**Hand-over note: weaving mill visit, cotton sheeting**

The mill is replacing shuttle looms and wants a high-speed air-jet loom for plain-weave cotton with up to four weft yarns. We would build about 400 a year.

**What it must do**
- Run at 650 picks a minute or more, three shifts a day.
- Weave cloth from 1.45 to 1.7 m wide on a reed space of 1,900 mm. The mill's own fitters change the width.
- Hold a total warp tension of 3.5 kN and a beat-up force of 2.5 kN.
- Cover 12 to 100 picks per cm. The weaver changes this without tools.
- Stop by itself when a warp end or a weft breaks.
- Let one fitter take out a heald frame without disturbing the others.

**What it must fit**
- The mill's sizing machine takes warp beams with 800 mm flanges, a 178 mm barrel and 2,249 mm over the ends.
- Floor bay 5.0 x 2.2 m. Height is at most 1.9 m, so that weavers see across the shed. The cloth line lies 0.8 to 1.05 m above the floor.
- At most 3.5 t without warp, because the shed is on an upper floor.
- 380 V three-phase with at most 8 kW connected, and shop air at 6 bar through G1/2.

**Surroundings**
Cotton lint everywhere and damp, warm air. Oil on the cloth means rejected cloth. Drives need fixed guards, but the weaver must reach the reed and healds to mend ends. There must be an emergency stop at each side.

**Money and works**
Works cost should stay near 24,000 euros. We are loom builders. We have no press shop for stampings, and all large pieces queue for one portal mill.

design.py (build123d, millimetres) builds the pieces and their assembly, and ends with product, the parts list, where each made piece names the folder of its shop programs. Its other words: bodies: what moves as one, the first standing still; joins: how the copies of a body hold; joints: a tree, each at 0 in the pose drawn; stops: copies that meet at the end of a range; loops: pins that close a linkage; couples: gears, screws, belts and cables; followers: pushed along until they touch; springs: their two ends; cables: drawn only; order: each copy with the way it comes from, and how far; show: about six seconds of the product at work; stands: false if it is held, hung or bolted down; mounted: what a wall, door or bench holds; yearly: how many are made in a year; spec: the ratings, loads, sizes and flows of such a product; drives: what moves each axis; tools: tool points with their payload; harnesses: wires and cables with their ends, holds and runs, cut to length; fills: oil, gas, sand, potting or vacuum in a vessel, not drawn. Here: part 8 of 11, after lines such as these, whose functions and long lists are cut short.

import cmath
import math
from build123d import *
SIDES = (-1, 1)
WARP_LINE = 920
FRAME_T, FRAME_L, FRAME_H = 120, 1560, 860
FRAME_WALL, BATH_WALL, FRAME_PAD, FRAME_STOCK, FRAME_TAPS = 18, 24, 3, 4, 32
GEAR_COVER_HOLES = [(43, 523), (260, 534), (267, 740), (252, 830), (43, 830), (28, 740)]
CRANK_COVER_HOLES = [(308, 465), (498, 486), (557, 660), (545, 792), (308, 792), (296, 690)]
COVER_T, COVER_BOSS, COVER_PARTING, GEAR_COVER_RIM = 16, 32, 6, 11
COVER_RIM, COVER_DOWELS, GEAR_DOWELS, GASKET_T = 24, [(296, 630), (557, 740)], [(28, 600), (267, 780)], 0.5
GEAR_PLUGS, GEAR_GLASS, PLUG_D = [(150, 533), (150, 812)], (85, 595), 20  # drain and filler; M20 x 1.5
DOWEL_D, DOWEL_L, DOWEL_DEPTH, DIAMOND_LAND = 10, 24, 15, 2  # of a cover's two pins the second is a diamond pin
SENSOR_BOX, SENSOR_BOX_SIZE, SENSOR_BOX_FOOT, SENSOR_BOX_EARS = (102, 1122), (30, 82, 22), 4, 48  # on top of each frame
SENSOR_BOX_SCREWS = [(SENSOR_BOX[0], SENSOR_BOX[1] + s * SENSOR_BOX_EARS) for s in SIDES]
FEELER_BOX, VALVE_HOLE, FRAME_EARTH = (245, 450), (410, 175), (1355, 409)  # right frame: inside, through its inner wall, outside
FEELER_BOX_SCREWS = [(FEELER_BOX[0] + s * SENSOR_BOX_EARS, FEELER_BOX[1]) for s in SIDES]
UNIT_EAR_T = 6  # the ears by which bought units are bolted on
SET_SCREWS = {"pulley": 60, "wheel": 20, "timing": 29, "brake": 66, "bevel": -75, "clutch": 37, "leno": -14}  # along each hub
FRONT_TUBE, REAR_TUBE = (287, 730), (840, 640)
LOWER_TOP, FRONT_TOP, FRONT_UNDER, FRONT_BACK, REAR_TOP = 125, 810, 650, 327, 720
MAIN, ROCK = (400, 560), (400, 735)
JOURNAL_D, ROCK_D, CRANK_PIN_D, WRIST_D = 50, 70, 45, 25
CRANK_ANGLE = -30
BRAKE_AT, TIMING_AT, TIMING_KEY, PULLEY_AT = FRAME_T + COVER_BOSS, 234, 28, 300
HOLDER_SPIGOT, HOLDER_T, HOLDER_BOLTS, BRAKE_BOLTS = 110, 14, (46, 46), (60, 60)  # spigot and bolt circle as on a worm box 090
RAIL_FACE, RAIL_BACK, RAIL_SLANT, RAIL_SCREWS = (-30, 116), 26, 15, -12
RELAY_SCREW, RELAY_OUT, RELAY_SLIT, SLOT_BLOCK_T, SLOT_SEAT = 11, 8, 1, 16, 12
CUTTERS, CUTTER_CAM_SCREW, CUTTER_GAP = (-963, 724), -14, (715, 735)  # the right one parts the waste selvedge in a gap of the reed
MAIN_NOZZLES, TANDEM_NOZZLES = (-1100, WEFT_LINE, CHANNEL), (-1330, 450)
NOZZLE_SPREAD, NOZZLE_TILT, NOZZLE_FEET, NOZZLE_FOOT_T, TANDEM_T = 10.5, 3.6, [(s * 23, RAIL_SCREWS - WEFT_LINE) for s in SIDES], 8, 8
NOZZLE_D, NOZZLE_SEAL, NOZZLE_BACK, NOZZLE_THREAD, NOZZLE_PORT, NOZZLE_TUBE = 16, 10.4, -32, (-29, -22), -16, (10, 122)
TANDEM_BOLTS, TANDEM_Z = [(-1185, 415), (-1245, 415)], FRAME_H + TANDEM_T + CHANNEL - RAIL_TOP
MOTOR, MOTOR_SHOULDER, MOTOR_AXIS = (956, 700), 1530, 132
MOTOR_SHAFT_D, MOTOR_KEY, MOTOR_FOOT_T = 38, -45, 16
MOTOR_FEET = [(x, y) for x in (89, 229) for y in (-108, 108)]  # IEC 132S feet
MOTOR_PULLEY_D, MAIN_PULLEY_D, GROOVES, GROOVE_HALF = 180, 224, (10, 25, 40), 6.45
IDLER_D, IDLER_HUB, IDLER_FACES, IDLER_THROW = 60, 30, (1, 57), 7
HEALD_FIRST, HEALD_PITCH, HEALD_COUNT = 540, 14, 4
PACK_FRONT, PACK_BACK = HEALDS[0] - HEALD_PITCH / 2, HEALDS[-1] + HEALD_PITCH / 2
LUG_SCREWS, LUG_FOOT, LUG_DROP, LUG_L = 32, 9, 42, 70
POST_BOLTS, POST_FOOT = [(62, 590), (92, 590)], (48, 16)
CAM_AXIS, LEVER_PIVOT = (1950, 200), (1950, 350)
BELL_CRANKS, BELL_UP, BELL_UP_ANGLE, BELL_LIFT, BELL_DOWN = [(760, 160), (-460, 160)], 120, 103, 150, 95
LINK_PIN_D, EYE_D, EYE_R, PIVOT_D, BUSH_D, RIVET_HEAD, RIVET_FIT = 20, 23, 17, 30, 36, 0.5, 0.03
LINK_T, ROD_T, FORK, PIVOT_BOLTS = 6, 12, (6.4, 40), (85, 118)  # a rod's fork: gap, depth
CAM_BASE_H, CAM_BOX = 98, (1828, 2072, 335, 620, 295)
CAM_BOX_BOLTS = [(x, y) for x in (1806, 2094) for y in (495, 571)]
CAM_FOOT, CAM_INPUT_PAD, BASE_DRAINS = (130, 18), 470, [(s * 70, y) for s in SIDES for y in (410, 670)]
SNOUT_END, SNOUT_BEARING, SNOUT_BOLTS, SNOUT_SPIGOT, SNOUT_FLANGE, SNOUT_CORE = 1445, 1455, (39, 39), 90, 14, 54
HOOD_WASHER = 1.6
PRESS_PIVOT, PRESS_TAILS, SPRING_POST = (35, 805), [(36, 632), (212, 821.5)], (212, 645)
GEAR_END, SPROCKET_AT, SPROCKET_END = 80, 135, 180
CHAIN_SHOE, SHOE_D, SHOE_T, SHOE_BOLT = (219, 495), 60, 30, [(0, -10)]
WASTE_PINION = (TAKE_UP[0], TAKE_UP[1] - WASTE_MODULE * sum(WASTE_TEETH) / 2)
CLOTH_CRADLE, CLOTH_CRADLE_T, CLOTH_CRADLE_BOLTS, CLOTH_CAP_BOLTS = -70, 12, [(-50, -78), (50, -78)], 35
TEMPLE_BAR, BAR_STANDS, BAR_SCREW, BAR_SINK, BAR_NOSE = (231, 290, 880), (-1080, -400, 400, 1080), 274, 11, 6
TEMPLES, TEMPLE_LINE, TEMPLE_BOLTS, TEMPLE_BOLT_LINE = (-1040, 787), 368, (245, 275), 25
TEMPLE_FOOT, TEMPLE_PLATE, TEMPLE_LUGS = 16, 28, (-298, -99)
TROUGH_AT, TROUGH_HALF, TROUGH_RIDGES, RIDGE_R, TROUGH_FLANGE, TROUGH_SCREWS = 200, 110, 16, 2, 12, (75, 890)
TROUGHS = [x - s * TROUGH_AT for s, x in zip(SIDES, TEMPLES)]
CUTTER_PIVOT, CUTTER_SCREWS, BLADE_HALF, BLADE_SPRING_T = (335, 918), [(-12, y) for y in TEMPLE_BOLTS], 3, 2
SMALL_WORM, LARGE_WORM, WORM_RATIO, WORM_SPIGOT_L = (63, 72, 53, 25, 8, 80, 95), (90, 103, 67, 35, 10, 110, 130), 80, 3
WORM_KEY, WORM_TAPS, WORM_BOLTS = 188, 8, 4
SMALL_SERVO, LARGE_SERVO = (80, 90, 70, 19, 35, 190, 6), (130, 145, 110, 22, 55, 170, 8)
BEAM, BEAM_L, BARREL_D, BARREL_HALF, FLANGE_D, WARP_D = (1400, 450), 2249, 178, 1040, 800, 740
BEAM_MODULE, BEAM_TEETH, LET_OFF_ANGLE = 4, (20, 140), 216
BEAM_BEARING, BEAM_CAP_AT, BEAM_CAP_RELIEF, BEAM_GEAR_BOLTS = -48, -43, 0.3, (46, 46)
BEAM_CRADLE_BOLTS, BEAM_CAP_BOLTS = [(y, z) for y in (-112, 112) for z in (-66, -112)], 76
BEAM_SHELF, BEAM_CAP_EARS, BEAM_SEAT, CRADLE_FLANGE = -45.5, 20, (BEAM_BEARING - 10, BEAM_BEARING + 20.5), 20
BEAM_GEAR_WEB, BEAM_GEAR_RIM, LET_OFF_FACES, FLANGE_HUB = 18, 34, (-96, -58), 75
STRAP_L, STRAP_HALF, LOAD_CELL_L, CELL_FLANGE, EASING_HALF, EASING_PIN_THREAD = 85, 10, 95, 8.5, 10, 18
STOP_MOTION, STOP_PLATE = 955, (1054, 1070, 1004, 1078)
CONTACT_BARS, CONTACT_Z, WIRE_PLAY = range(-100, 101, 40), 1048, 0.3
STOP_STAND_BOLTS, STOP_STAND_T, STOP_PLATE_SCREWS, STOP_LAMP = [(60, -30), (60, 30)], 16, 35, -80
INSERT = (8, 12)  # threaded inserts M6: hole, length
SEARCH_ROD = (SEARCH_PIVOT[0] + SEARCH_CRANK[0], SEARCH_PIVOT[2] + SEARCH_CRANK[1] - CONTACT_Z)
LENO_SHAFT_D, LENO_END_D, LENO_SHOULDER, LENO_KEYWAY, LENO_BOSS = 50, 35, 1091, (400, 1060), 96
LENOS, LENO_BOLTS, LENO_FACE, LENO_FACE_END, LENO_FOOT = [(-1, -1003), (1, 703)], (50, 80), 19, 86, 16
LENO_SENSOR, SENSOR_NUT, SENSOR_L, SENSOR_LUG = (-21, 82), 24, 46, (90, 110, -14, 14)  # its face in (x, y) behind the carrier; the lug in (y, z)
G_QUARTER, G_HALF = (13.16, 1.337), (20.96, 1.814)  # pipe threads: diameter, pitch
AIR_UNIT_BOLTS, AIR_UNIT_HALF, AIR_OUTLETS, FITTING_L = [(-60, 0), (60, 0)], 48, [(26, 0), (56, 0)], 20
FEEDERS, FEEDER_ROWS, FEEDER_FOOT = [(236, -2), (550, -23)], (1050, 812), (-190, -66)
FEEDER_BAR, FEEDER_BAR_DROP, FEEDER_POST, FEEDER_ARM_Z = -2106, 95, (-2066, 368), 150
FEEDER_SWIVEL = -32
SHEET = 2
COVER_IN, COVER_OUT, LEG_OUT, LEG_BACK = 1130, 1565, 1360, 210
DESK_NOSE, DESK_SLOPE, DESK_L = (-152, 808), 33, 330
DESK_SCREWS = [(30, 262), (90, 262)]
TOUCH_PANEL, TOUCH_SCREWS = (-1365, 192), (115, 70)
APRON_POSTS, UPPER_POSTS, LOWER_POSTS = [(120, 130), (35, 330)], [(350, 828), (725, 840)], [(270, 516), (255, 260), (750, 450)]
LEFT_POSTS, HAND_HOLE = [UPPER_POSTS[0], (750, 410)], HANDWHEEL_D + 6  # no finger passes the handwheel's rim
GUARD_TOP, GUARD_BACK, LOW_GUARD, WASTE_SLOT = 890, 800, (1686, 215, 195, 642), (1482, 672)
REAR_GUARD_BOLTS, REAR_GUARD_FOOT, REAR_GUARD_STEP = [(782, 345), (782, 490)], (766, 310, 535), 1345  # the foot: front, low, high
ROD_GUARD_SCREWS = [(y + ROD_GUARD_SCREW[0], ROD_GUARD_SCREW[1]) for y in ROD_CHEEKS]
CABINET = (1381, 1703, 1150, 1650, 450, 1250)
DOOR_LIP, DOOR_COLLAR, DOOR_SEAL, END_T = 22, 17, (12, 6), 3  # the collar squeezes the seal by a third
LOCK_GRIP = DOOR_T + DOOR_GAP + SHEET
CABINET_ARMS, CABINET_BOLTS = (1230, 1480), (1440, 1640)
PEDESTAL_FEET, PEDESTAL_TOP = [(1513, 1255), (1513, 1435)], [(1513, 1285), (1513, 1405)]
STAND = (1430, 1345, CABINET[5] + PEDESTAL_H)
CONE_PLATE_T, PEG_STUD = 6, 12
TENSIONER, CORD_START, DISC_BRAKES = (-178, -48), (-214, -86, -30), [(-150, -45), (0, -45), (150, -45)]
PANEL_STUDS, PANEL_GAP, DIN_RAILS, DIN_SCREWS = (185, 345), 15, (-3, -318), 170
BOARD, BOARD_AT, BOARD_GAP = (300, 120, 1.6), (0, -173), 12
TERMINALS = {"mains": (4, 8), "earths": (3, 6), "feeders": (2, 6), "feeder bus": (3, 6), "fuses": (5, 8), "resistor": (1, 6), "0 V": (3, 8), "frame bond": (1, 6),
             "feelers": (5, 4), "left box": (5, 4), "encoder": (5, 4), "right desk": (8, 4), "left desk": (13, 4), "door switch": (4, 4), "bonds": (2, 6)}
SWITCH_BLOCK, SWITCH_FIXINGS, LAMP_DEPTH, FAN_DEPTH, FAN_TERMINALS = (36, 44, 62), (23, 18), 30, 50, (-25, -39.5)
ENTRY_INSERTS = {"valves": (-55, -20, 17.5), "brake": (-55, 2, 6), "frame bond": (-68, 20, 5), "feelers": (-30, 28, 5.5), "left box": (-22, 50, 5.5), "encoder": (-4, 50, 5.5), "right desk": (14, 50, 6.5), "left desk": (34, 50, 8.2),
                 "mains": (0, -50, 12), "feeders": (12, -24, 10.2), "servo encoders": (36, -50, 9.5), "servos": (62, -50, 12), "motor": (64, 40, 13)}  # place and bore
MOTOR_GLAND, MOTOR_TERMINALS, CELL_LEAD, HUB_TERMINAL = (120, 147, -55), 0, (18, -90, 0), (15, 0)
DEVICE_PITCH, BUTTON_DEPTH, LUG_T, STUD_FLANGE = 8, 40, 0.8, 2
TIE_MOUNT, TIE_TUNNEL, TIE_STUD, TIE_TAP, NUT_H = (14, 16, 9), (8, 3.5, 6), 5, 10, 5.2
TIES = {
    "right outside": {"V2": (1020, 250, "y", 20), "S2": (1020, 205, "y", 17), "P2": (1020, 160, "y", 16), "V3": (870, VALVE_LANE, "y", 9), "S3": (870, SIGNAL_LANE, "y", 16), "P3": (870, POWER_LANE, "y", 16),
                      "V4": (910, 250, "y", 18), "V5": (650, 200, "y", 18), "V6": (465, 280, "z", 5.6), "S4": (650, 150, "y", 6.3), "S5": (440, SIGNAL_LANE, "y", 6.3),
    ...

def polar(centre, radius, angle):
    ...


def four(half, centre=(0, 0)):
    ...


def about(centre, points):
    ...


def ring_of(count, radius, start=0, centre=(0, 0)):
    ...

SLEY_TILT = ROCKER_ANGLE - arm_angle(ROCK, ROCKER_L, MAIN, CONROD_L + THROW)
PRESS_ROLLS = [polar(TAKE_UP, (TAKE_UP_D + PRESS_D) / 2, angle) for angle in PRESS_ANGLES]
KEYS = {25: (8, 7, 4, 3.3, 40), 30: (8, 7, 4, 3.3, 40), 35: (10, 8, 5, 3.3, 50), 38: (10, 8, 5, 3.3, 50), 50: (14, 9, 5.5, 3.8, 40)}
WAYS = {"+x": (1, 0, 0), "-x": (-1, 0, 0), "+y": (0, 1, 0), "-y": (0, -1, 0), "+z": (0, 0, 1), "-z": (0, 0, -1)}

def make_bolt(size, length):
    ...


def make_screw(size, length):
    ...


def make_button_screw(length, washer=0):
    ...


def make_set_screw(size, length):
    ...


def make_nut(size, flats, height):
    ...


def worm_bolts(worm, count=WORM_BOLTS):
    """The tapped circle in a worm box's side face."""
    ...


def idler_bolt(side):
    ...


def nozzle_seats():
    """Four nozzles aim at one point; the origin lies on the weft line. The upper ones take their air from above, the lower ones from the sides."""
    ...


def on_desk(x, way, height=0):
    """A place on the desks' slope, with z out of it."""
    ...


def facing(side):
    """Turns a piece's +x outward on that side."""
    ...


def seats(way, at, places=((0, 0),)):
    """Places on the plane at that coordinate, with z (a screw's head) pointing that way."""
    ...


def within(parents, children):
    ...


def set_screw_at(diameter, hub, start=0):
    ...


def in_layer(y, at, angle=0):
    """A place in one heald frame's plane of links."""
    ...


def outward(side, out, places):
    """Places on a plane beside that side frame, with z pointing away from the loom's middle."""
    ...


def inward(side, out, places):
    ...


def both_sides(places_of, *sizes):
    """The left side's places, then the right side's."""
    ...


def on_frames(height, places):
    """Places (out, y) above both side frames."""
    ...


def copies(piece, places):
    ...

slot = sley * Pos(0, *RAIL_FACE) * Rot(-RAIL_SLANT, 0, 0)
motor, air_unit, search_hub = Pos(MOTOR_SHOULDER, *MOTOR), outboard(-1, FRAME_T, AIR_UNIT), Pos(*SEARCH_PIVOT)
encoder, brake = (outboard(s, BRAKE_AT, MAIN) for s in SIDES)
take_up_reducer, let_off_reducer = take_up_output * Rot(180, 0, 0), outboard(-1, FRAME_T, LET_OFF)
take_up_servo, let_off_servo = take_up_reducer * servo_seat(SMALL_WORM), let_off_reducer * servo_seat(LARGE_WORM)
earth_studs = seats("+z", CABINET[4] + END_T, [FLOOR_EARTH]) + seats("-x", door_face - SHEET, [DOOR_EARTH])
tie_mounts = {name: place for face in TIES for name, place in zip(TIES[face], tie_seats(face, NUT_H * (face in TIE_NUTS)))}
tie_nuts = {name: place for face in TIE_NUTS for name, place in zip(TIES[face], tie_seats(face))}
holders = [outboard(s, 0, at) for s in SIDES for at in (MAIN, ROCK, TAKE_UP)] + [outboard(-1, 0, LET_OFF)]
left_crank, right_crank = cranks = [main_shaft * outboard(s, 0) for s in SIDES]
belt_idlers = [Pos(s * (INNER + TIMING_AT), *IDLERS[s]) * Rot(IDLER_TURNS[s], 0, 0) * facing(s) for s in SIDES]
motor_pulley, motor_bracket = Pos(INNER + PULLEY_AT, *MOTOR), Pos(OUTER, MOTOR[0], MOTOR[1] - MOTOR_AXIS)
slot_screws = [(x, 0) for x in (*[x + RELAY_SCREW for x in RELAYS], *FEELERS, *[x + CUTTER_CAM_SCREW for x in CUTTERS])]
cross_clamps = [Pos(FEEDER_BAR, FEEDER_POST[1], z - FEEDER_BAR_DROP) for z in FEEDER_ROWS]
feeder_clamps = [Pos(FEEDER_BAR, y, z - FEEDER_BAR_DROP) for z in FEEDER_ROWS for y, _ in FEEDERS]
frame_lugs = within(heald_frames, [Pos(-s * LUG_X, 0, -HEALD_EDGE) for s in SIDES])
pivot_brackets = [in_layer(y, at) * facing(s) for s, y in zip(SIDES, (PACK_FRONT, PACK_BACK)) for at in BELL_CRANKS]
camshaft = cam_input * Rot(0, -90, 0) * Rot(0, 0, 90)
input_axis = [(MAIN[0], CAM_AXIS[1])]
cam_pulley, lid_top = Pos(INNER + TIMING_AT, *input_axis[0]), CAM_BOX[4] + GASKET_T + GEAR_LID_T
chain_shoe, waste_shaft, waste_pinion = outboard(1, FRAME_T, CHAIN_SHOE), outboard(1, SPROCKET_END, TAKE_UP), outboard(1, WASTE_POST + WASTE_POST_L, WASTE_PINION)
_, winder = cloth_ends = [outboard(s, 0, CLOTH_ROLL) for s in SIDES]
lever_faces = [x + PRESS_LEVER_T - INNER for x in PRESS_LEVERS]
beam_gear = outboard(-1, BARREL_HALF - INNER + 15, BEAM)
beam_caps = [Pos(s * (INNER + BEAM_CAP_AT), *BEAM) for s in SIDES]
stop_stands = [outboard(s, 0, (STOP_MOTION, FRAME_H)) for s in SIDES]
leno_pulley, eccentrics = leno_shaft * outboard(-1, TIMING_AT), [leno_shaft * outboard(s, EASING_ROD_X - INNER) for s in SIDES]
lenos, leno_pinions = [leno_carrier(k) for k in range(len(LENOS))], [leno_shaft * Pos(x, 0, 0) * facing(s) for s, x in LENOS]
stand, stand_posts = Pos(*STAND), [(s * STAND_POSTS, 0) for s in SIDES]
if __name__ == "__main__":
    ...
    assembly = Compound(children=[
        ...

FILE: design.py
        *copies(make_bolt(12, 40), [*seats("+z", CAM_BASE_H + CAM_FOOT[1], CAM_BOX_BOLTS), *within([beam_gear], seats("+x", BEAM_GEAR_WEB, four(BEAM_GEAR_BOLTS))),
                                    *within(beam_caps, [Pos(0, s * BEAM_CAP_BOLTS, foot + BEAM_CAP_EARS) for s, foot in zip(SIDES, (0, BEAM_SHELF))])]),  # Bolt M12x40
        *copies(make_bolt(10, 70), within(belt_idlers, seats("+x", IDLER_FACES[1], [(0, -IDLER_THROW)]))),  # Idler bolt
        *copies(make_bolt(10, 50), within([chain_shoe], seats("+x", SHOE_T, SHOE_BOLT))),  # Shoe bolt
        *copies(make_bolt(10, 30), [*within(holders[:-1], seats("-x", -HOLDER_T, four(HOLDER_BOLTS))), *within([motor], seats("+z", MOTOR_FOOT_T - MOTOR_AXIS, MOTOR_FEET)),
                                    *within(pivot_brackets, seats("+z", LOWER_TOP + 20 - BELL_CRANKS[0][1], [(0, y) for y in PIVOT_BOLTS])), *within(cloth_ends, seats("-x", -CLOTH_CRADLE_T, CLOTH_CRADLE_BOLTS)),
                                    *[place for out, at in zip(lever_faces, PRESS_ROLLS) for place in both_sides(outward, out, [at])],
                                    *seats("+z", REAR_TOP + LENO_FOOT, [(x + s * out, REAR_TUBE[0]) for s, x in LENOS for out in LENO_BOLTS]), *seats("+z", FRAME_H + TANDEM_T, TANDEM_BOLTS)]),  # Bolt M10x30
        *copies(make_bolt(10, 35), [*on_frames(POST_FOOT[1], POST_BOLTS), *within(stop_stands, seats("+z", STOP_STAND_T, STOP_STAND_BOLTS))]),  # Bolt M10x35
        *copies(make_bolt(8, 30), [*both_sides(outward, FRAME_T + COVER_T, CRANK_COVER_HOLES), *within([take_up_reducer], seats("-x", GASKET_T - COVER_T, worm_bolts(SMALL_WORM))),
                                   *seats("+z", WARP_LINE + TEMPLE_FOOT, [(x - s * TEMPLE_BOLT_LINE, y) for s, x in zip(SIDES, TEMPLES) for y in TEMPLE_BOLTS])]),  # Bolt M8x30
        *copies(make_screw(8, 25), [*within([let_off_servo], seats("+z", 10, ring_of(4, LARGE_SERVO[1] / 2, 45))), *seats("+z", CUTTER_PIVOT[1] + 14, [p for x in CUTTERS for p in about((x, 0), CUTTER_SCREWS)]),
                                    *seats("+y", TEMPLE_BAR[1] + TROUGH_FLANGE, [(x + s * TROUGH_SCREWS[0], TROUGH_SCREWS[1]) for x in TROUGHS for s in SIDES])]),  # Screw M8x25
        *copies(make_screw(5, 20), within([slot], seats("-y", -SLOT_SEAT, slot_screws)) + within(frame_lugs, seats("-z", -LUG_FOOT, [(s * LUG_SCREWS, 0) for s in SIDES]))),  # Screw M5x20
        *copies(make_bolt(8, 25), [*outward(-1, FRAME_T + GEAR_COVER_RIM, GEAR_COVER_HOLES), *seats("-x", CAM_BOX[0] - SNOUT_FLANGE, four(SNOUT_BOLTS, input_axis[0]))]),  # Bolt M8x25
        *copies(make_bolt(8, 20), [*within([encoder], seats("+x", UNIT_EAR_T, four(BRAKE_BOLTS)[::3])), *within([brake], seats("+x", UNIT_EAR_T, four(BRAKE_BOLTS))),
                                   *within([air_unit], seats("+x", UNIT_EAR_T, AIR_UNIT_BOLTS))]),  # Bolt M8x20
        *copies(make_bolt(8, 16), outward(1, FRAME_T + SHEET, REAR_GUARD_BOLTS) + seats("+z", CABINET[4] + END_T, [(x, y) for x in CABINET_BOLTS for y in CABINET_ARMS])
                + outward(1, FRAME_T + LUG_T, [FRAME_EARTH])),  # Bolt M8x16
        *copies(make_set_screw(8, 10), [motor_pulley * set_screw_at(MOTOR_SHAFT_D, "pulley"),
                                        *[crank * set_screw_at(JOURNAL_D, *hub) for crank, last in zip(cranks, ("wheel", "pulley")) for hub in (("brake", BRAKE_AT), ("timing", TIMING_AT), (last, PULLEY_AT))],
                                        *within(cross_clamps, seats("-x", -25)), *within(cross_clamps, seats("+x", FEEDER_POST[0] - FEEDER_BAR + 30)), *within(feeder_clamps, seats("+x", 25)),
                                        *within(pivot_brackets, [Pos(0, 20, PIVOT_D / 2 + 10)]), in_layer(PACK_BACK + 15, LEVER_PIVOT) * Pos(0, 0, PIVOT_D / 2 + 10),
                                        camshaft * facing(-1) * set_screw_at(35, "bevel"), cam_pulley * set_screw_at(30, "timing"), winder * set_screw_at(25, "clutch", SPROCKET_AT),
                                        *within(leno_pinions, [Pos(SET_SCREWS["leno"], 0, LENO_SHAFT_D / 2 + KEYS[LENO_SHAFT_D][1] - KEYS[LENO_SHAFT_D][2] + 10)]), leno_pulley * set_screw_at(LENO_END_D, "timing")]),  # Set screw
        *copies(make_button_screw(12), [*seats("-x", -COVER_OUT, APRON_POSTS + LEFT_POSTS), *seats("+x", COVER_OUT, UPPER_POSTS), *seats("+x", LEG_OUT, APRON_POSTS), *seats("+x", LOW_GUARD[0], LOWER_POSTS),
                                        *on_frames(SHEET, DESK_SCREWS), *within([on_desk(*TOUCH_PANEL)], seats("-z", -SHEET, four(TOUCH_SCREWS))), *seats("+x", LOW_GUARD[0] + SHEET, ROD_GUARD_SCREWS),
                                        *seats("-z", CABINET[5] - END_T, PEDESTAL_FEET), *seats("+z", STAND[2] + CONE_PLATE_T, PEDESTAL_TOP + about(STAND, [TENSIONER])),
                                        *on_frames(SENSOR_BOX_FOOT, SENSOR_BOX_SCREWS), *inward(1, FRAME_PAD - SENSOR_BOX_FOOT, FEELER_BOX_SCREWS)]),  # Cover screw
        *copies(make_nut(6, 10, NUT_H), seats("-x", LOW_GUARD[0] - SHEET, ROD_GUARD_SCREWS) + within(earth_studs, seats("+z", STUD_FLANGE + LUG_T)) + within([stand], seats("-z", 0, stand_posts)) + list(tie_nuts.values())),  # Nut M6
    ])


# ---------------------------------------------------------------- the product

# A standard part has one name in the parts list, and its copies are numbered use by use.
BEARING_USES = {6210: {"Holder": 7, "Crank": 2, "Beam": 2, "Eccentric": 2}, 6207: {"Cam": 2, "Leno shaft": 3}, 6205: {"Press": 4, "Winder": 2}, 6204: {"Pinion": 1, "Leno": 2}}
USES = {
    "Bolt M16x45": {"Bolt M16x45": 48, "Rocker bolt": 2},
    "Bolt M10x30": {"Bolt M10x30": 48, "Tandem bolt": 2},
    "Bolt M8x30": {"Cover bolt": 12, "Take up bolt": 4, "Temple bolt": 4},
    "Screw M8x25": {"Let off servo screw": 4, "Cutter screw": 4, "Trough screw": 4},
    "Screw M5x20": {"Slot screw": 28, "Lug screw": 16},
    "Key 14x40": {"Crank key": 10, "Journal key": 4, "Pinion key": 2},
    "Key 10x50": {"Motor key": 1, "Cam key": 1, "Let off key": 1, "Leno key": 3},
    "Key 8x40": {"Input key": 1, "Take up key": 1, "Clutch key": 1},
    **{f"Bearing {number} {ring}": {f"{use} bearing {ring}": count for use, count in uses.items()} for number, uses in BEARING_USES.items() for ring in ("inner", "outer")},
}
LISTED = {use: (name, sum(list(uses.values())[:k])) for name, uses in USES.items() for k, use in enumerate(uses)}


def named(text):
    """Copies from "Sword-1..4, Reed": a name without a number is its first copy."""
    found = []
    for item in text.split(", "):
        name, _, numbers = item.partition("-")
        first, _, last = (numbers or "1").partition("..")
        name, before = LISTED.get(name, (name, 0))
        found += [f"{name}-{before + k}" for k in range(int(first), int(last or first) + 1)]
    return found


def batch(name, size, index):
    """That group of size copies, counted from 1."""
    return f"{name}-{size * (index - 1) + 1}..{size * index}"


def mounts(*faces):
    return ", ".join(f"Tie mount-{list(tie_mounts).index(name) + 1}" for face in faces for name in TIES[face])


def welded_nuts(face):
    """These nuts are bought unplated, and coated with their sheet, threads plugged. They are numbered on from the six that are screwed on."""
    return ", ".join(f"Nut M6-{list(tie_nuts).index(name) + 7}" for name in TIES[face])


def made(names, material, finish, **more):
    return {name: {"folder": name.lower().replace(" ", "_"), "material": material, "finish": finish, **more} for name in names.split(", ")}


def bought(names, what, finish=None, material=None, grams=None, **more):
    given = {"bought": what, "finish": finish, "material": material, "grams": grams, **more}
    return {name: {key: value for key, value in given.items() if value is not None} for name in names.split(", ")}


def bearings(name, number):
    return bought(f"{name} inner, {name} outer", f"BEARING {number}")


def thread(male, diameter, pitch, start, end):
    start, end = ([0, 0, at] if isinstance(at, (int, float)) else list(at) for at in (start, end))
    return {"male": male, "d": diameter, "pitch": pitch, "from": start, "to": end}


def hub_thread(hub, outside, inside):
    return thread(False, 8, 1.25, *[(SET_SCREWS[hub], 0, -diameter / 2) for diameter in (outside, inside)])


def worm_threads(worm, servo, servo_pitch, pitch):
    """A worm box's tapped holes: for its servo, and in both side faces."""
    top, width, screw = worm[1] + 30, 2 * worm[2], worm[4]
    return ([thread(False, servo[6], servo_pitch, (*at, top), (*at, top - 16)) for at in ring_of(4, servo[1] / 2, 45, (worm[2], worm[0]))]
            + [thread(False, screw, pitch, (face, *at), (floor, *at)) for face, floor in ((0, 2 * screw), (width, width - 2 * screw)) for at in worm_bolts(worm, WORM_TAPS)])


def frame_threads(side):
    inner = [(12, 1.75, SPRING_POST), (16, 2, PRESS_PIVOT)] + [(10, 1.5, WASTE_PINION)] * (side > 0)
    outer = [(10, 1.5, at) for at in APRON_POSTS + (UPPER_POSTS + LOWER_POSTS if side > 0 else LEFT_POSTS)] + [(20, 2.5, *idler_bolt(side))]
    return [*[thread(False, size, pitch, (0, *at), (side * FRAME_TAPS, *at)) for size, pitch, at in inner],
            *[thread(False, size, pitch, (side * FRAME_T, *at), (side * (FRAME_T - 2.5 * size), *at)) for size, pitch, at in outer]]


def joined(how, many, few):
    """Joins each of many to its share of few."""
    many, few = named(many), named(few)
    return [[copy, few[k * len(few) // len(many)], how] for k, copy in enumerate(many)]


def rods_of(k):
    """The rods of one heald frame, each with the pins in its forks."""
    rods = {"pull rod": f"Pull rod-{k}", "tie rod": f"Tie rod-{k}", "right lift rod": f"Lift rod-{2 * k - 1}", "left lift rod": f"Lift rod-{2 * k}"}
    return {body: (rod, batch("Link pin", 2, 4 * k - 3 + n)) for n, (body, rod) in enumerate(rods.items())}


def eyes_of(k):
    """The bell cranks and riders of one heald frame, each with its bushes."""
    eyes = {f"Bell crank-{2 * k - 1}": (1, 3, 5), f"Bell crank-{2 * k}": (4, 7), f"Rider-{3 * k - 2}": (2,), f"Rider-{3 * k - 1}": (6,), f"Rider-{3 * k}": (8,)}
    return {eye: ", ".join(f"Eye bush-{8 * (k - 1) + n}" for n in pins) for eye, pins in eyes.items()}


def bushed(k, eyes):
    return ", ".join(f"{eye}, {eyes_of(k)[eye]}" for eye in named(eyes))


def hinge(name, at, axis="+x", on="frame", **more):
    return {"name": name, "type": "hinge", "on": on, "moves": name, "at": list(at), "axis": list(WAYS.get(axis, axis)), **more}


def slide(name, at, axis, **more):
    return hinge(name, at, axis, **more) | {"type": "slide"}


def couple(follows, drive, between, **more):
    return {"follows": follows, "drive": drive, "between": named(between), **more}


def put(what, way=None, travel=150, **more):
    step = {"put": [what] if what[0] == "@" else named(what), **more}
    return step | {"from": list(WAYS.get(way, way)), "travel": travel} if way else step


def each(what, way=None, travel=150, **more):
    return [put(copy, way, travel, **more) for copy in named(what)]


def unit(name, steps, way=None, travel=300, **more):
    return [{"group": name, "steps": steps}, put("@" + name, way, travel, **more)]


def across(angle):
    """A direction square to the shafts, counted from +y toward +z."""
    return (0, *polar((0, 0), 1, angle))


def on_sley(x, y, z, slot=False):
    place = Pos(0, *ROCK) * Rot(SLEY_TILT, 0, 0) * (Pos(0, *RAIL_FACE) * Rot(-RAIL_SLANT, 0, 0) if slot else Pos())
    return list((place * Pos(x, y, z)).position)


def in_nozzle(x, z):
    return on_sley(*(Pos(*MAIN_NOZZLES) * nozzle_seats()[1] * Pos(x, 0, z)).position)


IRON, STEEL, BRIGHT, BLUE, CREAM, GREY = "#414b49 paint", "blackened steel", "steel", "#6f9fe2 paint", "#c6c5ab paint", "#c9cdc8 paint"
CAST_GREY, ALLOY = "#78858a paint", "aluminium"
FRAMES = range(1, HEALD_COUNT + 1)
PLANETS, BLADES = {1: 1, 2: 1, 3: 2, 4: 2}, {k: (SEARCH_ROD[0], STOP_MOTION + y + 1.5, CONTACT_Z + SEARCH_ROD[1]) for k, y in enumerate(CONTACT_BARS, 1)}
OUT, IN, CRANK_HOLDERS = {1: "-x", 2: "+x"}, {1: "+x", 2: "-x"}, {1: 1, 2: 4}
SLEY_UP, SLOT_OUT, SLOT_UP = across(90 + SLEY_TILT), across(180 + SLEY_TILT - RAIL_SLANT), across(90 + SLEY_TILT - RAIL_SLANT)
THROW_WAY, THROW_BACK, DESK_UP, DESK_DOWN = across(CRANK_ANGLE), across(CRANK_ANGLE + 180), across(DESK_SLOPE + 90), across(DESK_SLOPE - 90)
BEAM_ROLLS_IN = (BEAM[0], BEAM[1] + BEAM_MODULE * BEAM_TEETH[1] / 2 / math.sin(math.radians(LET_OFF_ANGLE)))  # it turns as its gear comes into mesh
PICKS = 960 * MOTOR_PULLEY_D / MAIN_PULLEY_D
CONTACT_UNIT = "two-pole contact bar 4 x 25 x 2124: channel, insulating lining and sliding serrated blade"
FEEDER_AXES = [((FEEDER_BAR + FEEDER_SWIVEL, y, z), (*polar((0, 0), 1, yaw), 0)) for z in FEEDER_ROWS for y, yaw in FEEDERS]

pieces = {
    **made("Left frame, Right frame, Bearing holder, Left crank cover, Right crank cover, Gear cover, Motor bracket, Cloth cradle, Cloth cap, Left beam cradle, Right beam cradle, Beam cap, Back rest frame, Stop stand, Pivot bracket, Left leno bracket, Right leno bracket, Left guide post", "cast iron", IRON),
    **made("Right guide post, Guide bracket, Left temple, Right temple", "cast iron", CAST_GREY),
    **made("Cam box, Cam base, Cam box cap, Input housing", "cast iron", "#1d1f1f paint"),
    **made("Motor pulley, Main pulley, Handwheel, Beam gear, Coupling half", "cast iron", "cast iron"),
    **made("Middle bracket, Middle cap", "bronze CuSn12", "bronze"),
    **made("Connecting rod, Rod cap, Rocker arm, Beam end, Easing strap", "ductile iron GJS-600", "cast iron"),
    **made("Lower front tube, Lower rear tube, Front tube, Rear tube, Lower end plate, Upper end plate, Relay tank, Main tank, Tank end", "mild steel S235", "#2c3331 paint"),
    **made("Arm plate, Feeder arm, Feeder post, Feeder bar, Cabinet arm, Tandem bracket, Bar stand", "mild steel S235", IRON),
    **made("Lower press lever, Upper press lever", "mild steel S235", CAST_GREY),
    **made("Crankshaft, Take up pinion, Let off pinion", "alloy steel 42CrMo4", BRIGHT),
    **made("Link pin, Roller pin", "cold-heading steel C10C", BRIGHT, set=True),
    **made("Main shaft, Rocking shaft, Counterweight, Lower axle, Upper axle, Rocker spacer, Sprocket spacer, Cam spacer, Cam sleeve, End washer, Rocker washer, Waste shaft, Press stud, Spring post, Spring pin", "steel C45", STEEL),
    **made("Camshaft, Bell crank shaft, Lever shaft, Winder shaft, Leno shaft, Leno stud, Leno sun, Leno pinion, Take up wheel, Sprocket, Crank pulley, Cam pulley, Leno pulley, Temple spindle, Easing rod, Easing eccentric, Nut bar", "steel C45", BRIGHT),
    **made("Temple bar", "steel C45", "chrome"),
    **made("Cam, Bevel wheel, Bevel pinion, Wrist pin", "case-hardening steel 16MnCr5", BRIGHT),
    **made("Cam lever, Bell crank, Lift rod, Tie rod, Pull rod, Frame lug, Rider", "structural steel S355", STEEL),
    **made("Take up roll, Gear journal, Sprocket journal, Press roll, Back rest roll, Guide journal, Tension journal", "structural steel S355", BRIGHT),
    **made("Easing arm", "structural steel S355", IRON),
    **made("Take up covering, Press covering", "rubber NBR", "#5b676a rubber"),
    **made("Press roll end, Stop plate, Leno carrier, Leno idler, Leno bobbin", "acetal (POM)", "white plastic"),
    **made("Guide comb", "acetal (POM)", "#4c5654 plastic"),
    **made("Chain shoe, Waste wheel, Waste pinion", "acetal (POM)", "#22282c plastic"),
    **made("Sword, Beam flange", "aluminium A356", ALLOY),
    **made("Sley rail, Reed wedge, Side stay, Relay holder, Nozzle block, Cloth roll, Beam barrel", "aluminium 6061-T6", ALLOY),
    **made("Leno planet", "brass C360", "brass"),
    **made("Leno tensioner, Leno spring", "spring steel", BRIGHT, flexible=True),
    **made("Cross clamp, Feeder clamp", "aluminium 6061-T6", CAST_GREY),
    **made("Cord tensioner", "aluminium 6061-T6", "#33332d paint"),
    **made("Stave, Temple trough, Warp rest", "aluminium 6063-T6", ALLOY),
    **made("Damper strip", "PVC", "#3c4244 plastic"),
    **made("Guide block", "beech", "beech"),
    **made("Cloth roll end, Cover post, Short post, Long post, Hood post, Waste post, Idler post, Cone peg", "free-cutting steel 11SMnPb30", "zinc steel"),
    **made("Cutter body, Cutter blade, Cutter cam", "tool steel O1", BRIGHT),
    **made("Relay nozzle, Nozzle tube, Search rod, Search hub, Search lever, Stand post, Eye plate, Hoop rail, Hoop", "stainless steel 304", "stainless steel"),
    **made("Main nozzle", "stainless steel 303", "stainless steel", threads=[thread(False, 10, 1, (NOZZLE_THREAD[0], 0, 0), (-19, 0, 0))]),
    **made("Nozzle needle", "stainless steel 303", "stainless steel", threads=[thread(True, 10, 1, *[(x, 0, 0) for x in NOZZLE_THREAD])]),
    **made("Left apron, Right apron, Inner apron cheek, Left apron cheek, Right apron cheek, Leg cheek, Left desk, Right desk, Inner desk cheek, Outer desk cheek, Button plate", "steel DC01", BLUE),
    **made("Upper guard, Upper cheek, Pulley cheek, Lower guard, Lower cheek, Rear guard, Rod guard, Rod guard cheek, Left guard, Left guard cheek", "steel DC01", CREAM),
    **made("Cabinet shell, Cabinet floor, Cabinet roof, Cabinet door, Switch well, Pedestal, Cone plate", "steel DC01", GREY),
    **made("Mounting plate", "galvanised steel DX51D", "zinc steel"),
    **made("Gear lid, Lever lid", "mild steel S235", "#1d1f1f paint"),
    **made("Pulley flange, Ring nut, Middle shim", "mild steel S235", STEEL),
    **made("Crank gasket, Gear gasket, Cap gasket, Lid gasket", "card", "card"),  # oil-proof gasket paper
    **made("Cam hood", "ABS", "#222426 plastic"),
    **made("Controller board", "FR4", "green plastic"),

    # Bolts whose holes open into an oil bath (holders, front tube, cam box) are set with anaerobic thread sealant.
    **bought("Bolt M16x45", "ISO4017 M16x45"),
    **bought("Motor bracket bolt", "ISO4017 M16x50"),
    **bought("End bolt", "ISO4017 M12x30"),
    **bought("Bolt M12x35", "ISO4017 M12x35"),
    **bought("Bolt M12x40", "ISO4017 M12x40"),
    **bought("Bolt M10x30", "ISO4017 M10x30"),
    **bought("Bolt M10x35", "ISO4017 M10x35"),
    **bought("Shoe bolt", "ISO4017 M10x50"),
    **bought("Idler bolt", "ISO4017 M10x70"),
    **bought("Feeder bolt", "ISO4017 M10x65"),
    **bought("Let off bolt", "ISO4017 M10x150"),
    **bought("Base levelling screw", "ISO4017 M16x110"),
    **bought("Base bolt", "ISO4017 M16x150"),
    **bought("Sword bolt", "hexagon flange bolt DIN 6921 M12 x 70, 10.9", STEEL, "steel", 78, threads=[thread(True, 12, 1.75, 0, -70)]),
    **bought("Middle bolt", "ISO4017 M10x130"),
    **bought("Bolt M8x16", "ISO4017 M8x16"),
    **bought("Bolt M8x20", "ISO4017 M8x20"),
    **bought("Bolt M8x25", "ISO4017 M8x25"),
    **bought("Bolt M8x30", "ISO4017 M8x30"),
    **bought("Star screw", "star knob 30 with a stud M8 x 30", "black plastic", "steel", 24, threads=[thread(True, 8, 1.25, 0, -30)]),
    **bought("Tank bolt", "ISO4017 M8x70"),
    **bought("Cam cap bolt", "ISO4017 M6x20"),
    **bought("Lid bolt", "ISO4017 M6x16"),
    **bought("Coupling screw", "ISO4762 M10x35"),
    **bought("Bar screw", "ISO4762 M10x110"),
    **bought("Screw M8x25", "ISO4762 M8x25"),
    **bought("Rail screw", "ISO4762 M8x30"),
    **bought("Stop plate screw", "ISO4762 M8x35"),
    **bought("Rod screw", "ISO4762 M8x40"),
    **bought("Warp rest screw", "ISO4762 M8x65"),
    **bought("Guide screw", "ISO4762 M8x110"),
    **bought("Nozzle screw", "ISO4762 M6x16"),
    **bought("Take up servo screw", "ISO4762 M6x20"),
    **bought("Wedge screw", "ISO4762 M6x30"),
    **bought("Screw M5x10", "ISO4762 M5x10"),
    **bought("Screw M5x20", "ISO4762 M5x20"),
    **bought("Stay screw", "ISO4762 M5x35"),
    **bought("Hood screw", "button head screw M6 x 16 with captive washer", STEEL, "steel", 6, threads=[thread(True, 6, 1, -HOOD_WASHER, -16)]),
    **bought("Cover screw", "ISO7380 M6x12"),
    **bought("Plate screw", "ISO7380 M6x8"),
    **bought("Set screw", "ISO4026 M8x10"),
    **bought("Levelling screw", "ISO4026 M16x25"),
    **bought("Rider screw", "cup-point set screw ISO 4029 M8 x 10, with a locking patch", STEEL, "steel", 2.5, threads=[thread(True, 8, 1.25, 0, -10)]),
    **bought("Nut M6", "ISO4032 M6"),
    **bought("Guide washer", "ISO7089 M8"),
    **bought("Dowel", f"ISO2338 {DOWEL_D}x{DOWEL_L}"),
    **bought("Diamond pin", f"diamond locating pin {DOWEL_D} x {DOWEL_L}, hardened, shank m6", BRIGHT, "steel", 12),
    **bought("Holder O ring", "ORING 105x3", material="rubber NBR"),

    **bought("Input O ring", "ORING 85x3", material="rubber NBR"),
    **bought("Needle O ring", "ORING 8x1.5", material="rubber NBR"),
    **bought("Holder circlip", "circlip DIN 472 90 x 3", STEEL, "spring steel", 38, flexible=True),
    **bought("Input circlip", "circlip DIN 471 30 x 1.5", STEEL, "spring steel", 4, flexible=True),
    **bought("Journal circlip", "circlip DIN 471 40 x 1.75", STEEL, "spring steel", 6, flexible=True),
    **bought("Axle circlip", "circlip DIN 471 25 x 1.2", STEEL, "spring steel", 2, flexible=True),
    **bought("Stud circlip", "circlip DIN 471 20 x 1.2", STEEL, "spring steel", 1.3, flexible=True),
    **bought("Wave washer", "DIN137 M8"),
    **bought("Search stop pin", "ISO2338 4x16"),
    **bought("Short pivot", "shoulder screw 8 x 6, M6", STEEL, "steel", 9, threads=[thread(True, 6, 1, 0, -6)]),
    **bought("Cutter pivot", "shoulder screw 8 x 8, M6", STEEL, "steel", 10, threads=[thread(True, 6, 1, 0, -6)]),
    **bought("Easing pin", "shoulder screw 16 x 16, M12", STEEL, "steel", 75, threads=[thread(True, 12, 1.75, 0, -EASING_PIN_THREAD)]),
    **bought("Long pivot", "shoulder screw 8 x 40, M6", STEEL, "steel", 22, threads=[thread(True, 6, 1, 0, -6)]),
    **bought("Threaded insert", "knurled press-in insert M6 x 12", "brass", "brass", 3, threads=[thread(False, 6, 1, 0, INSERT[1])]),
    **bought("Leno sensor", "inductive sensor M12 x 1, 24 V, range 6 mm", "nickel", "brass", 28, threads=[thread(True, 12, 1, 0, SENSOR_NUT)]),
    **bought("Search pivot", "shoulder screw 8 x 12, M6", STEEL, "steel", 12, threads=[thread(True, 6, 1, 0, -6)]),
    **bought("Slot nut", "slot nut M5, 16 x 10 x 4", "zinc steel", "steel", 4, threads=[thread(False, 5, 0.8, 0, -4)]),
    **bought("Plate spacer", "hexagon spacer M6 x 15", "zinc steel", "steel", 7, threads=[thread(False, 6, 1, 0, PANEL_GAP)]),
    **bought("Panel nut", "panel lock nut M22 x 1.5", "black plastic", "PA6", 2, threads=[thread(False, 22, 1.5, 0, 5)]),
    **bought("Lamp nut", "panel lock nut M16 x 1", "black plastic", "PA6", 1, threads=[thread(False, 16, 1, 0, 4)]),
    **bought("Oil plug", "screw plug DIN 908 M20 x 1.5", "zinc steel", "steel", 55, threads=[thread(True, 20, 1.5, 0, -14)]),
    **bought("Sight glass", "oil sight glass M20 x 1.5", "brass", "brass", 30, threads=[thread(True, PLUG_D, 1.5, 0, -10)]),
    **bought("Grease nipple", "grease nipple DIN 71412 A M6", "zinc steel", "steel", 3, threads=[thread(True, 6, 1, 0, -5.5)]),
    **bought("Post plug", "ribbed end cap for tube 40 x 4", "black plastic", "HDPE", 6),
    **bought("Duct grommet", "open cable grommet for a hole of 50", "black rubber", "rubber NBR", 18),
    **bought("Tie mount", "screw-in cable tie mount M6, for ties up to 7.6", "black plastic", "PA6", 3, threads=[thread(True, 6, 1, 0, -TIE_STUD)]),
    **bought("Key 14x40", "parallel key DIN 6885 A 14 x 9 x 40", BRIGHT, "steel C45", 37),
    **bought("Key 10x50", "parallel key DIN 6885 A 10 x 8 x 50", BRIGHT, "steel C45", 30),
    **bought("Key 10x70", "parallel key DIN 6885 A 10 x 8 x 70", BRIGHT, "steel C45", 43),
    **bought("Key 8x40", "parallel key DIN 6885 A 8 x 7 x 40", BRIGHT, "steel C45", 17),
    **bearings("Back rest bearing", 6208), **bearings("Input bearing", 6206), **{name: ring for number in BEARING_USES for name, ring in bearings(f"Bearing {number}", number).items()},
    **bought("Lip seal", "radial shaft seal 50 x 72 x 8", "black rubber", "rubber NBR", 30),
    **bought("Pinion seal", "radial shaft seal 25 x 40 x 7", "black rubber", "rubber NBR", 10),
    **bought("Input seal", "radial shaft seal 30 x 62 x 7", "black rubber", "rubber NBR", 22),
    **bought("Rod shell", "bronze-lined half bearing shell 45 x 49 x 38", "bronze", "bronze", 45),
    **bought("Wrist bush", "wrapped bronze bush 25 x 28 x 20", "bronze", "bronze", 21),
    **bought("Eye bush", "wrapped CuSn8 bush with graphite pockets 20 x 23 x 6", "bronze", "bronze", 5),
    **bought("Pivot bush", "sintered bronze bush 30 x 36 x 14", "bronze", "sintered bronze", 30),
    **bought("Easing bush", "sintered bronze bush 50 x 56 x 30", "bronze", "sintered bronze", 105),
    **bought("Load cell", "tension and compression load cell 10 kN, 24 V, amplified to 10 V, with bronze-bushed eye 16", "stainless steel", "stainless steel 420", 330, threads=[thread(False, 12, 1.75, (0, -LOAD_CELL_L, 0), (0, 22 - LOAD_CELL_L, 0))]),
    **bought("Cam roller", "narrow yoke track roller 12 x 80 x 6.8, full complement", BRIGHT, "bearing steel 100Cr6", 155),
    **bought("Roller hub", "narrow yoke track roller 12 x 80 x 6.8, full complement", BRIGHT, "bearing steel 100Cr6", 85),
    **bought("Temple roll", "temple cylinder 24 x 198 with 18 inclined, pinned rings", "brass", "brass", 560),
    **bought("Contact bar", CONTACT_UNIT, "stainless steel", "stainless steel 304", 590),
    **bought("Bar lining", CONTACT_UNIT, "#8a5a2b plastic", "PA6", 52),
    **bought("Search blade", CONTACT_UNIT, "stainless steel", "stainless steel 304", 490),
    **bought("Press spring", "extension spring 4 x 24 with eyes, free length 155", "zinc steel", "spring steel", 190),
    **bought("Cutter spring", "compression spring 1.25 x 10, free length 33", BRIGHT, "spring steel", 3),
    **bought("Blade spring", "wave spring 8.4 x 13, free length 4, 70 N at 2", BRIGHT, "spring steel", 1),
    **bought("V belt", "V-belt SPA 1782", "black rubber", "rubber", 210),
    **bought("Cam belt", "high-power timing belt HTD 1056-8M-50", "black rubber", "rubber", 300),
    **bought("Leno belt", "timing belt HTD 1096-8M-50", "black rubber", "rubber", 310),
    **bought("Idler hub", "eccentric tension roller 60 x 54 on sealed ball races", BRIGHT, "steel", 260),
    **bought("Belt idler", "eccentric tension roller 60 x 54 on sealed ball races", "zinc steel", "steel", 420),
    **bought("Chain", "roller chain 08B-1, 90 links", STEEL, "steel", 800),
    **bought("Slip clutch", "friction torque limiter 30 N m with sprocket 08B, 17 teeth", STEEL, "steel", 900, threads=[hub_thread("clutch", 46, 25)]),
    **bought("Motor", "three-phase motor IEC 132S-6 B3, 380 V 3 kW 960 rpm", "#8b947f paint", "cast iron", 62000, threads=[thread(False, 22, 1.5, MOTOR_GLAND, (*MOTOR_GLAND[:2], MOTOR_GLAND[2] + 14))]),
    **bought("Motor shaft", "three-phase motor IEC 132S-6 B3, 380 V 3 kW 960 rpm", BRIGHT, "steel", 1300),
    **bought("Brake magnet", "electromagnetic brake 24 V 45 W 160 N m", "zinc steel", "steel", 4200),
    **bought("Brake armature", "electromagnetic brake 24 V 45 W 160 N m", BRIGHT, "steel", 2300, threads=[hub_thread("brake", 76, JOURNAL_D)]),
    **bought("Encoder", "hollow-shaft absolute encoder 24 V, bore 50", "black paint", ALLOY, 700),
    **bought("Encoder sleeve", "hollow-shaft absolute encoder 24 V, bore 50", ALLOY, ALLOY, 380, threads=[hub_thread("brake", 76, JOURNAL_D)]),
    **bought("Take up reducer", "worm reducer 063, 80:1", ALLOY, ALLOY, 3700, threads=worm_threads(SMALL_WORM, SMALL_SERVO, 1, 1.25)),
    **bought("Take up worm wheel", "worm reducer 063, 80:1", "bronze", "bronze", 2000),
    **bought("Take up worm", "worm reducer 063, 80:1", BRIGHT, "steel", 800),
    **bought("Let off reducer", "worm reducer 090, 80:1", ALLOY, ALLOY, 7500, threads=worm_threads(LARGE_WORM, LARGE_SERVO, 1.25, 1.5)),
    **bought("Let off worm wheel", "worm reducer 090, 80:1", "bronze", "bronze", 4600),
    **bought("Let off worm", "worm reducer 090, 80:1", BRIGHT, "steel", 1400),
    **bought("Take up servo", "servo motor 80, 380 V 1 kW 4 N m", "black paint", "steel", 3900),
    **bought("Take up servo shaft", "servo motor 80, 380 V 1 kW 4 N m", BRIGHT, "steel", 200),
    **bought("Let off servo", "servo motor 130, 380 V 1 kW 4.8 N m", "black paint", "steel", 6500),
    **bought("Let off servo shaft", "servo motor 130, 380 V 1 kW 4.8 N m", BRIGHT, "steel", 320),
    **bought("Feeder body", "drum weft feeder with motor 48 V 150 W", "#c9bba0 paint", ALLOY, 6500, threads=[thread(False, 10, 1.5, (FEEDER_FOOT[0], 0, FEEDER_FOOT[1]), (FEEDER_FOOT[0], 0, FEEDER_FOOT[1] + 22))]),
    **bought("Feeder rotor", "drum weft feeder with motor 48 V 150 W", "#4d2f1c plastic", "PC", 700),
    **bought("Feeder drum", "drum weft feeder with motor 48 V 150 W", "chrome", ALLOY, 900),
    **bought("Feeder nose, Feeder stopper", "drum weft feeder with motor 48 V 150 W", "#22282c plastic", "ABS", 150),
    **bought("Feeder head", "drum weft feeder with motor 48 V 150 W", "#7fb0d8 plastic", "ABS", 450),
    **bought("Reed", "profile reed 2060 x 152", "stainless steel", "stainless steel 304", 7000),
    **bought("Heald set", "2,500 flat steel healds of 302 on two carrier bars with slide hooks", "#555a57 paint", "stainless steel 420", 4500),
    **bought("Drop wires", "row of 1,650 drop wires 180 x 11", "stainless steel", "stainless steel 420", 4000),
    **bought("Weft feeler", "optical weft feeler 24 V", "black plastic", "ABS", 40),
    **bought("Relay valve", "fast solenoid valve 2/2 G1/4, 24 V 12 W, with two push-in elbows 6", "black paint", "steel", 180, threads=[thread(True, *G_QUARTER, 0, -7)]),
    **bought("Main valve", "fast solenoid valve 2/2 G1/4, 24 V 12 W, with two push-in outlets 6", "black paint", "steel", 180, threads=[thread(True, *G_QUARTER, 0, -7)]),
    **bought("Air fitting", "push-in fitting G1/4 for tube 12, with hexagon socket 7", "nickel", "brass", 30, threads=[thread(True, *G_QUARTER, 0, -7)]),
    **bought("Air inlet", "push-in fitting G1/2 for tube 16", "nickel", "brass", 60, threads=[thread(True, *G_HALF, 0, -7)]),
    **bought("Drain cock", "drain cock G1/4", "brass", "brass", 32, threads=[thread(True, *G_QUARTER, 0, -5)]),
    **bought("Hose nipple", "barbed nipple M5 for tube 6 x 4", "nickel", "brass", 2, threads=[thread(True, 5, 0.8, 0, -3.4)]),
    **bought("Air unit", "air filter with two regulators and gauges G1/2, 10 bar", ALLOY, ALLOY, 1600,
             threads=[thread(False, *G_HALF, (40, -AIR_UNIT_HALF, 0), (40, -30, 0)), *[thread(False, *G_QUARTER, (x, AIR_UNIT_HALF, z), (x, AIR_UNIT_HALF - 12, z)) for x, z in AIR_OUTLETS]]),
    **bought("Disc tensioner", "disc yarn tensioner M6", "chrome", "steel", 12, threads=[thread(True, 6, 1, 0, -6)]),
    **bought("Yarn eye", "yarn guide eye M6", "chrome", "steel", 12, threads=[thread(True, 6, 1, 0, -10)]),
    **bought("Ball knob", "ball knob DIN 319 32, press-on", "black plastic", "PA6", 20),
    **bought("Stop lamp", "red signal lamp 24 V 2 W", "#8c1c1c plastic", "PC", 40, threads=[thread(True, 8, 1.25, 0, -12)]),
    **bought("Emergency stop", "emergency stop button 22, 24 V, two break contacts", "#c0392b plastic", "PA6", 60, threads=[thread(True, 22, 1.5, 0, -14)]),
    **bought("Stop button", "red push button 22, 24 V", "#b5495b plastic", "PA6", 35, threads=[thread(True, 22, 1.5, 0, -14)]),
    **bought("Start button", "green push button 22, 24 V", "#5aa79c plastic", "PA6", 35, threads=[thread(True, 22, 1.5, 0, -14)]),
    **bought("Inching switch", "selector switch 22, 24 V", "#9aa3a0 plastic", "PA6", 40, threads=[thread(True, 22, 1.5, 0, -14)]),
    **bought("Blanking plug", "blanking plug 22", "#8c918c plastic", "PA6", 10, threads=[thread(True, 22, 1.5, 0, -14)]),
    **bought("Main switch", "lockable main switch 380 V 25 A", "#dfe3e3 plastic", "PA6", 180, threads=[thread(False, 3, 0.5, (*at, 0), (*at, 7)) for at in four(SWITCH_FIXINGS)]),
    **bought("Red lamp", "red pilot lamp 16, 24 V", "#b5495b plastic", "PC", 10, threads=[thread(True, 16, 1, 0, -12)]),
    **bought("Green lamp", "green pilot lamp 16, 24 V", "#3d6b5c plastic", "PC", 10, threads=[thread(True, 16, 1, 0, -12)]),
    **bought("Sensor box", "passive sensor box 24 V, four M12 sockets and one for its multicore, poles to order", "#22282c plastic", "PA6", 90),
    **bought("Bar plug", "three-pole plug with sprung pins and moulded leads, 24 V", "#22282c plastic", "PA6", 45),
    **bought("Cable gland", "cable gland M22 x 1.5", "#8c918c plastic", "PA6", 14, threads=[thread(True, 22, 1.5, 0, -12)]),
    **bought("Cable entry", f"snap-in split cable entry frame with {len(ENTRY_INSERTS)} strain-relief inserts", "#8c918c plastic", "PA6", 260),
    **bought("Touch panel", "touch panel 10 in, 24 V 12 W", "#ecebe6 plastic", "ABS", 1100, threads=[thread(False, 6, 1, (*at, 0), (*at, 12)) for at in four(TOUCH_SCREWS)]),
    **bought("Filter fan", "filter fan 24 V 5 W for a cut-out of 92", "#aeb2ad plastic", "ABS", 260),
    **bought("Grip", "snap-in recessed handle 90 x 40", "black plastic", "ABS", 14),
    **bought("Hinge pin half, Hinge door half", "weld-on hinge 60 with a stop at 120 degrees", GREY, "mild steel S235", 40),
    **bought("Lock body", "quarter-turn cabinet lock", "chrome", "zinc", 45, threads=[thread(True, 22, 1.5, 0, -14)]),
    **bought("Lock cam", "quarter-turn cabinet lock", "chrome", "zinc", 40, threads=[thread(False, 5, 0.8, -LOCK_GRIP - 2.8, 10 - LOCK_GRIP)]),
    **bought("Lock tongue", "lock tongue 36 with a square hole of 8", "zinc steel", "steel", 14),
    **bought("Inverter", "frequency inverter 380 V 4 kW", "#30363a plastic", "ABS", 2800),
    **bought("Servo drive", "servo drive 380 V 1 kW", "#30363a plastic", "ABS", 1600),
    **bought("Board spacer", "hexagon spacer M3 x 12, male and female", "nickel", "brass", 2, threads=[thread(True, 3, 0.5, 0, -6), thread(False, 3, 0.5, BOARD_GAP, BOARD_GAP - 7)]),
    **bought("Board screw", "ISO4762 M3x6"),
    **bought("Wire duct", "slotted wiring duct 25 x 40", "#8c918c plastic", "PVC", 55),
    **bought("Intake filter", "filter grille for a cut-out of 92", "#aeb2ad plastic", "ABS", 90),
    **bought("Door seal", "self-adhesive EPDM foam strip 12 x 6", "black rubber", "foam", 25),
    **bought("Door switch", "coded magnetic safety switch 24 V", "#c0392b plastic", "PA6", 90),
    **bought("Door magnet", "coded magnet for a door", "#c0392b plastic", "PA6", 60),
    **bought("Earth stud", "flanged weld stud M6 x 12", BRIGHT, "mild steel S235", 5, threads=[thread(True, 6, 1, 2, 14)]),
    **bought("Breaker", "motor circuit breaker 380 V 16 A", "#dfe3e3 plastic", "PA6", 350),
    **bought("Contactor", "four-pole contactor 380 V 32 A with mirror contact, coil 24 V", "#30363a plastic", "PA6", 550),
    **bought("Safety relay", "safety relay 24 V", "yellow plastic", "PA6", 200),
    **bought("Power supply", "power supply 380 V to 24 V and 48 V, 960 W", ALLOY, ALLOY, 1500),
    **bought("Terminal row", f"row of {sum(count for count, _ in TERMINALS.values())} push-in terminals, 1.5 to 6 mm2, with five fuses, a resistor and comb bridges", "#8c918c plastic", "PA6", 450),
    **bought("DIN rail", "DIN rail 35 x 7.5, 360 long", "zinc steel", "steel", 130),
    **bought("Waste bin", "waste bin 22 litres", "#b3ac8a plastic", "PP", 950),
    **bought("Cloth", "woven cotton cloth", "#a3b1dc fabric", "fabric", 650, prop=True),
    **bought("Cloth batch", "cloth of cotton thread, wound on the roll", "#a3b1dc fabric", "cotton thread", 2400, prop=True),
    **bought("Warp", "cotton warp ends", "#7f8cc0 fabric", "fabric", 450, prop=True),
    **bought("Warp pack", "cotton thread, wound on the beam", "#7f8cc0 fabric", "cotton thread", 350000, prop=True),
    **bought("Cone", "cone of catch cord", "white fabric", "fabric", 350, prop=True),
}

PRESS_TAIL = about((-PRESS_PIVOT[0], -PRESS_PIVOT[1]), PRESS_TAILS)[1]
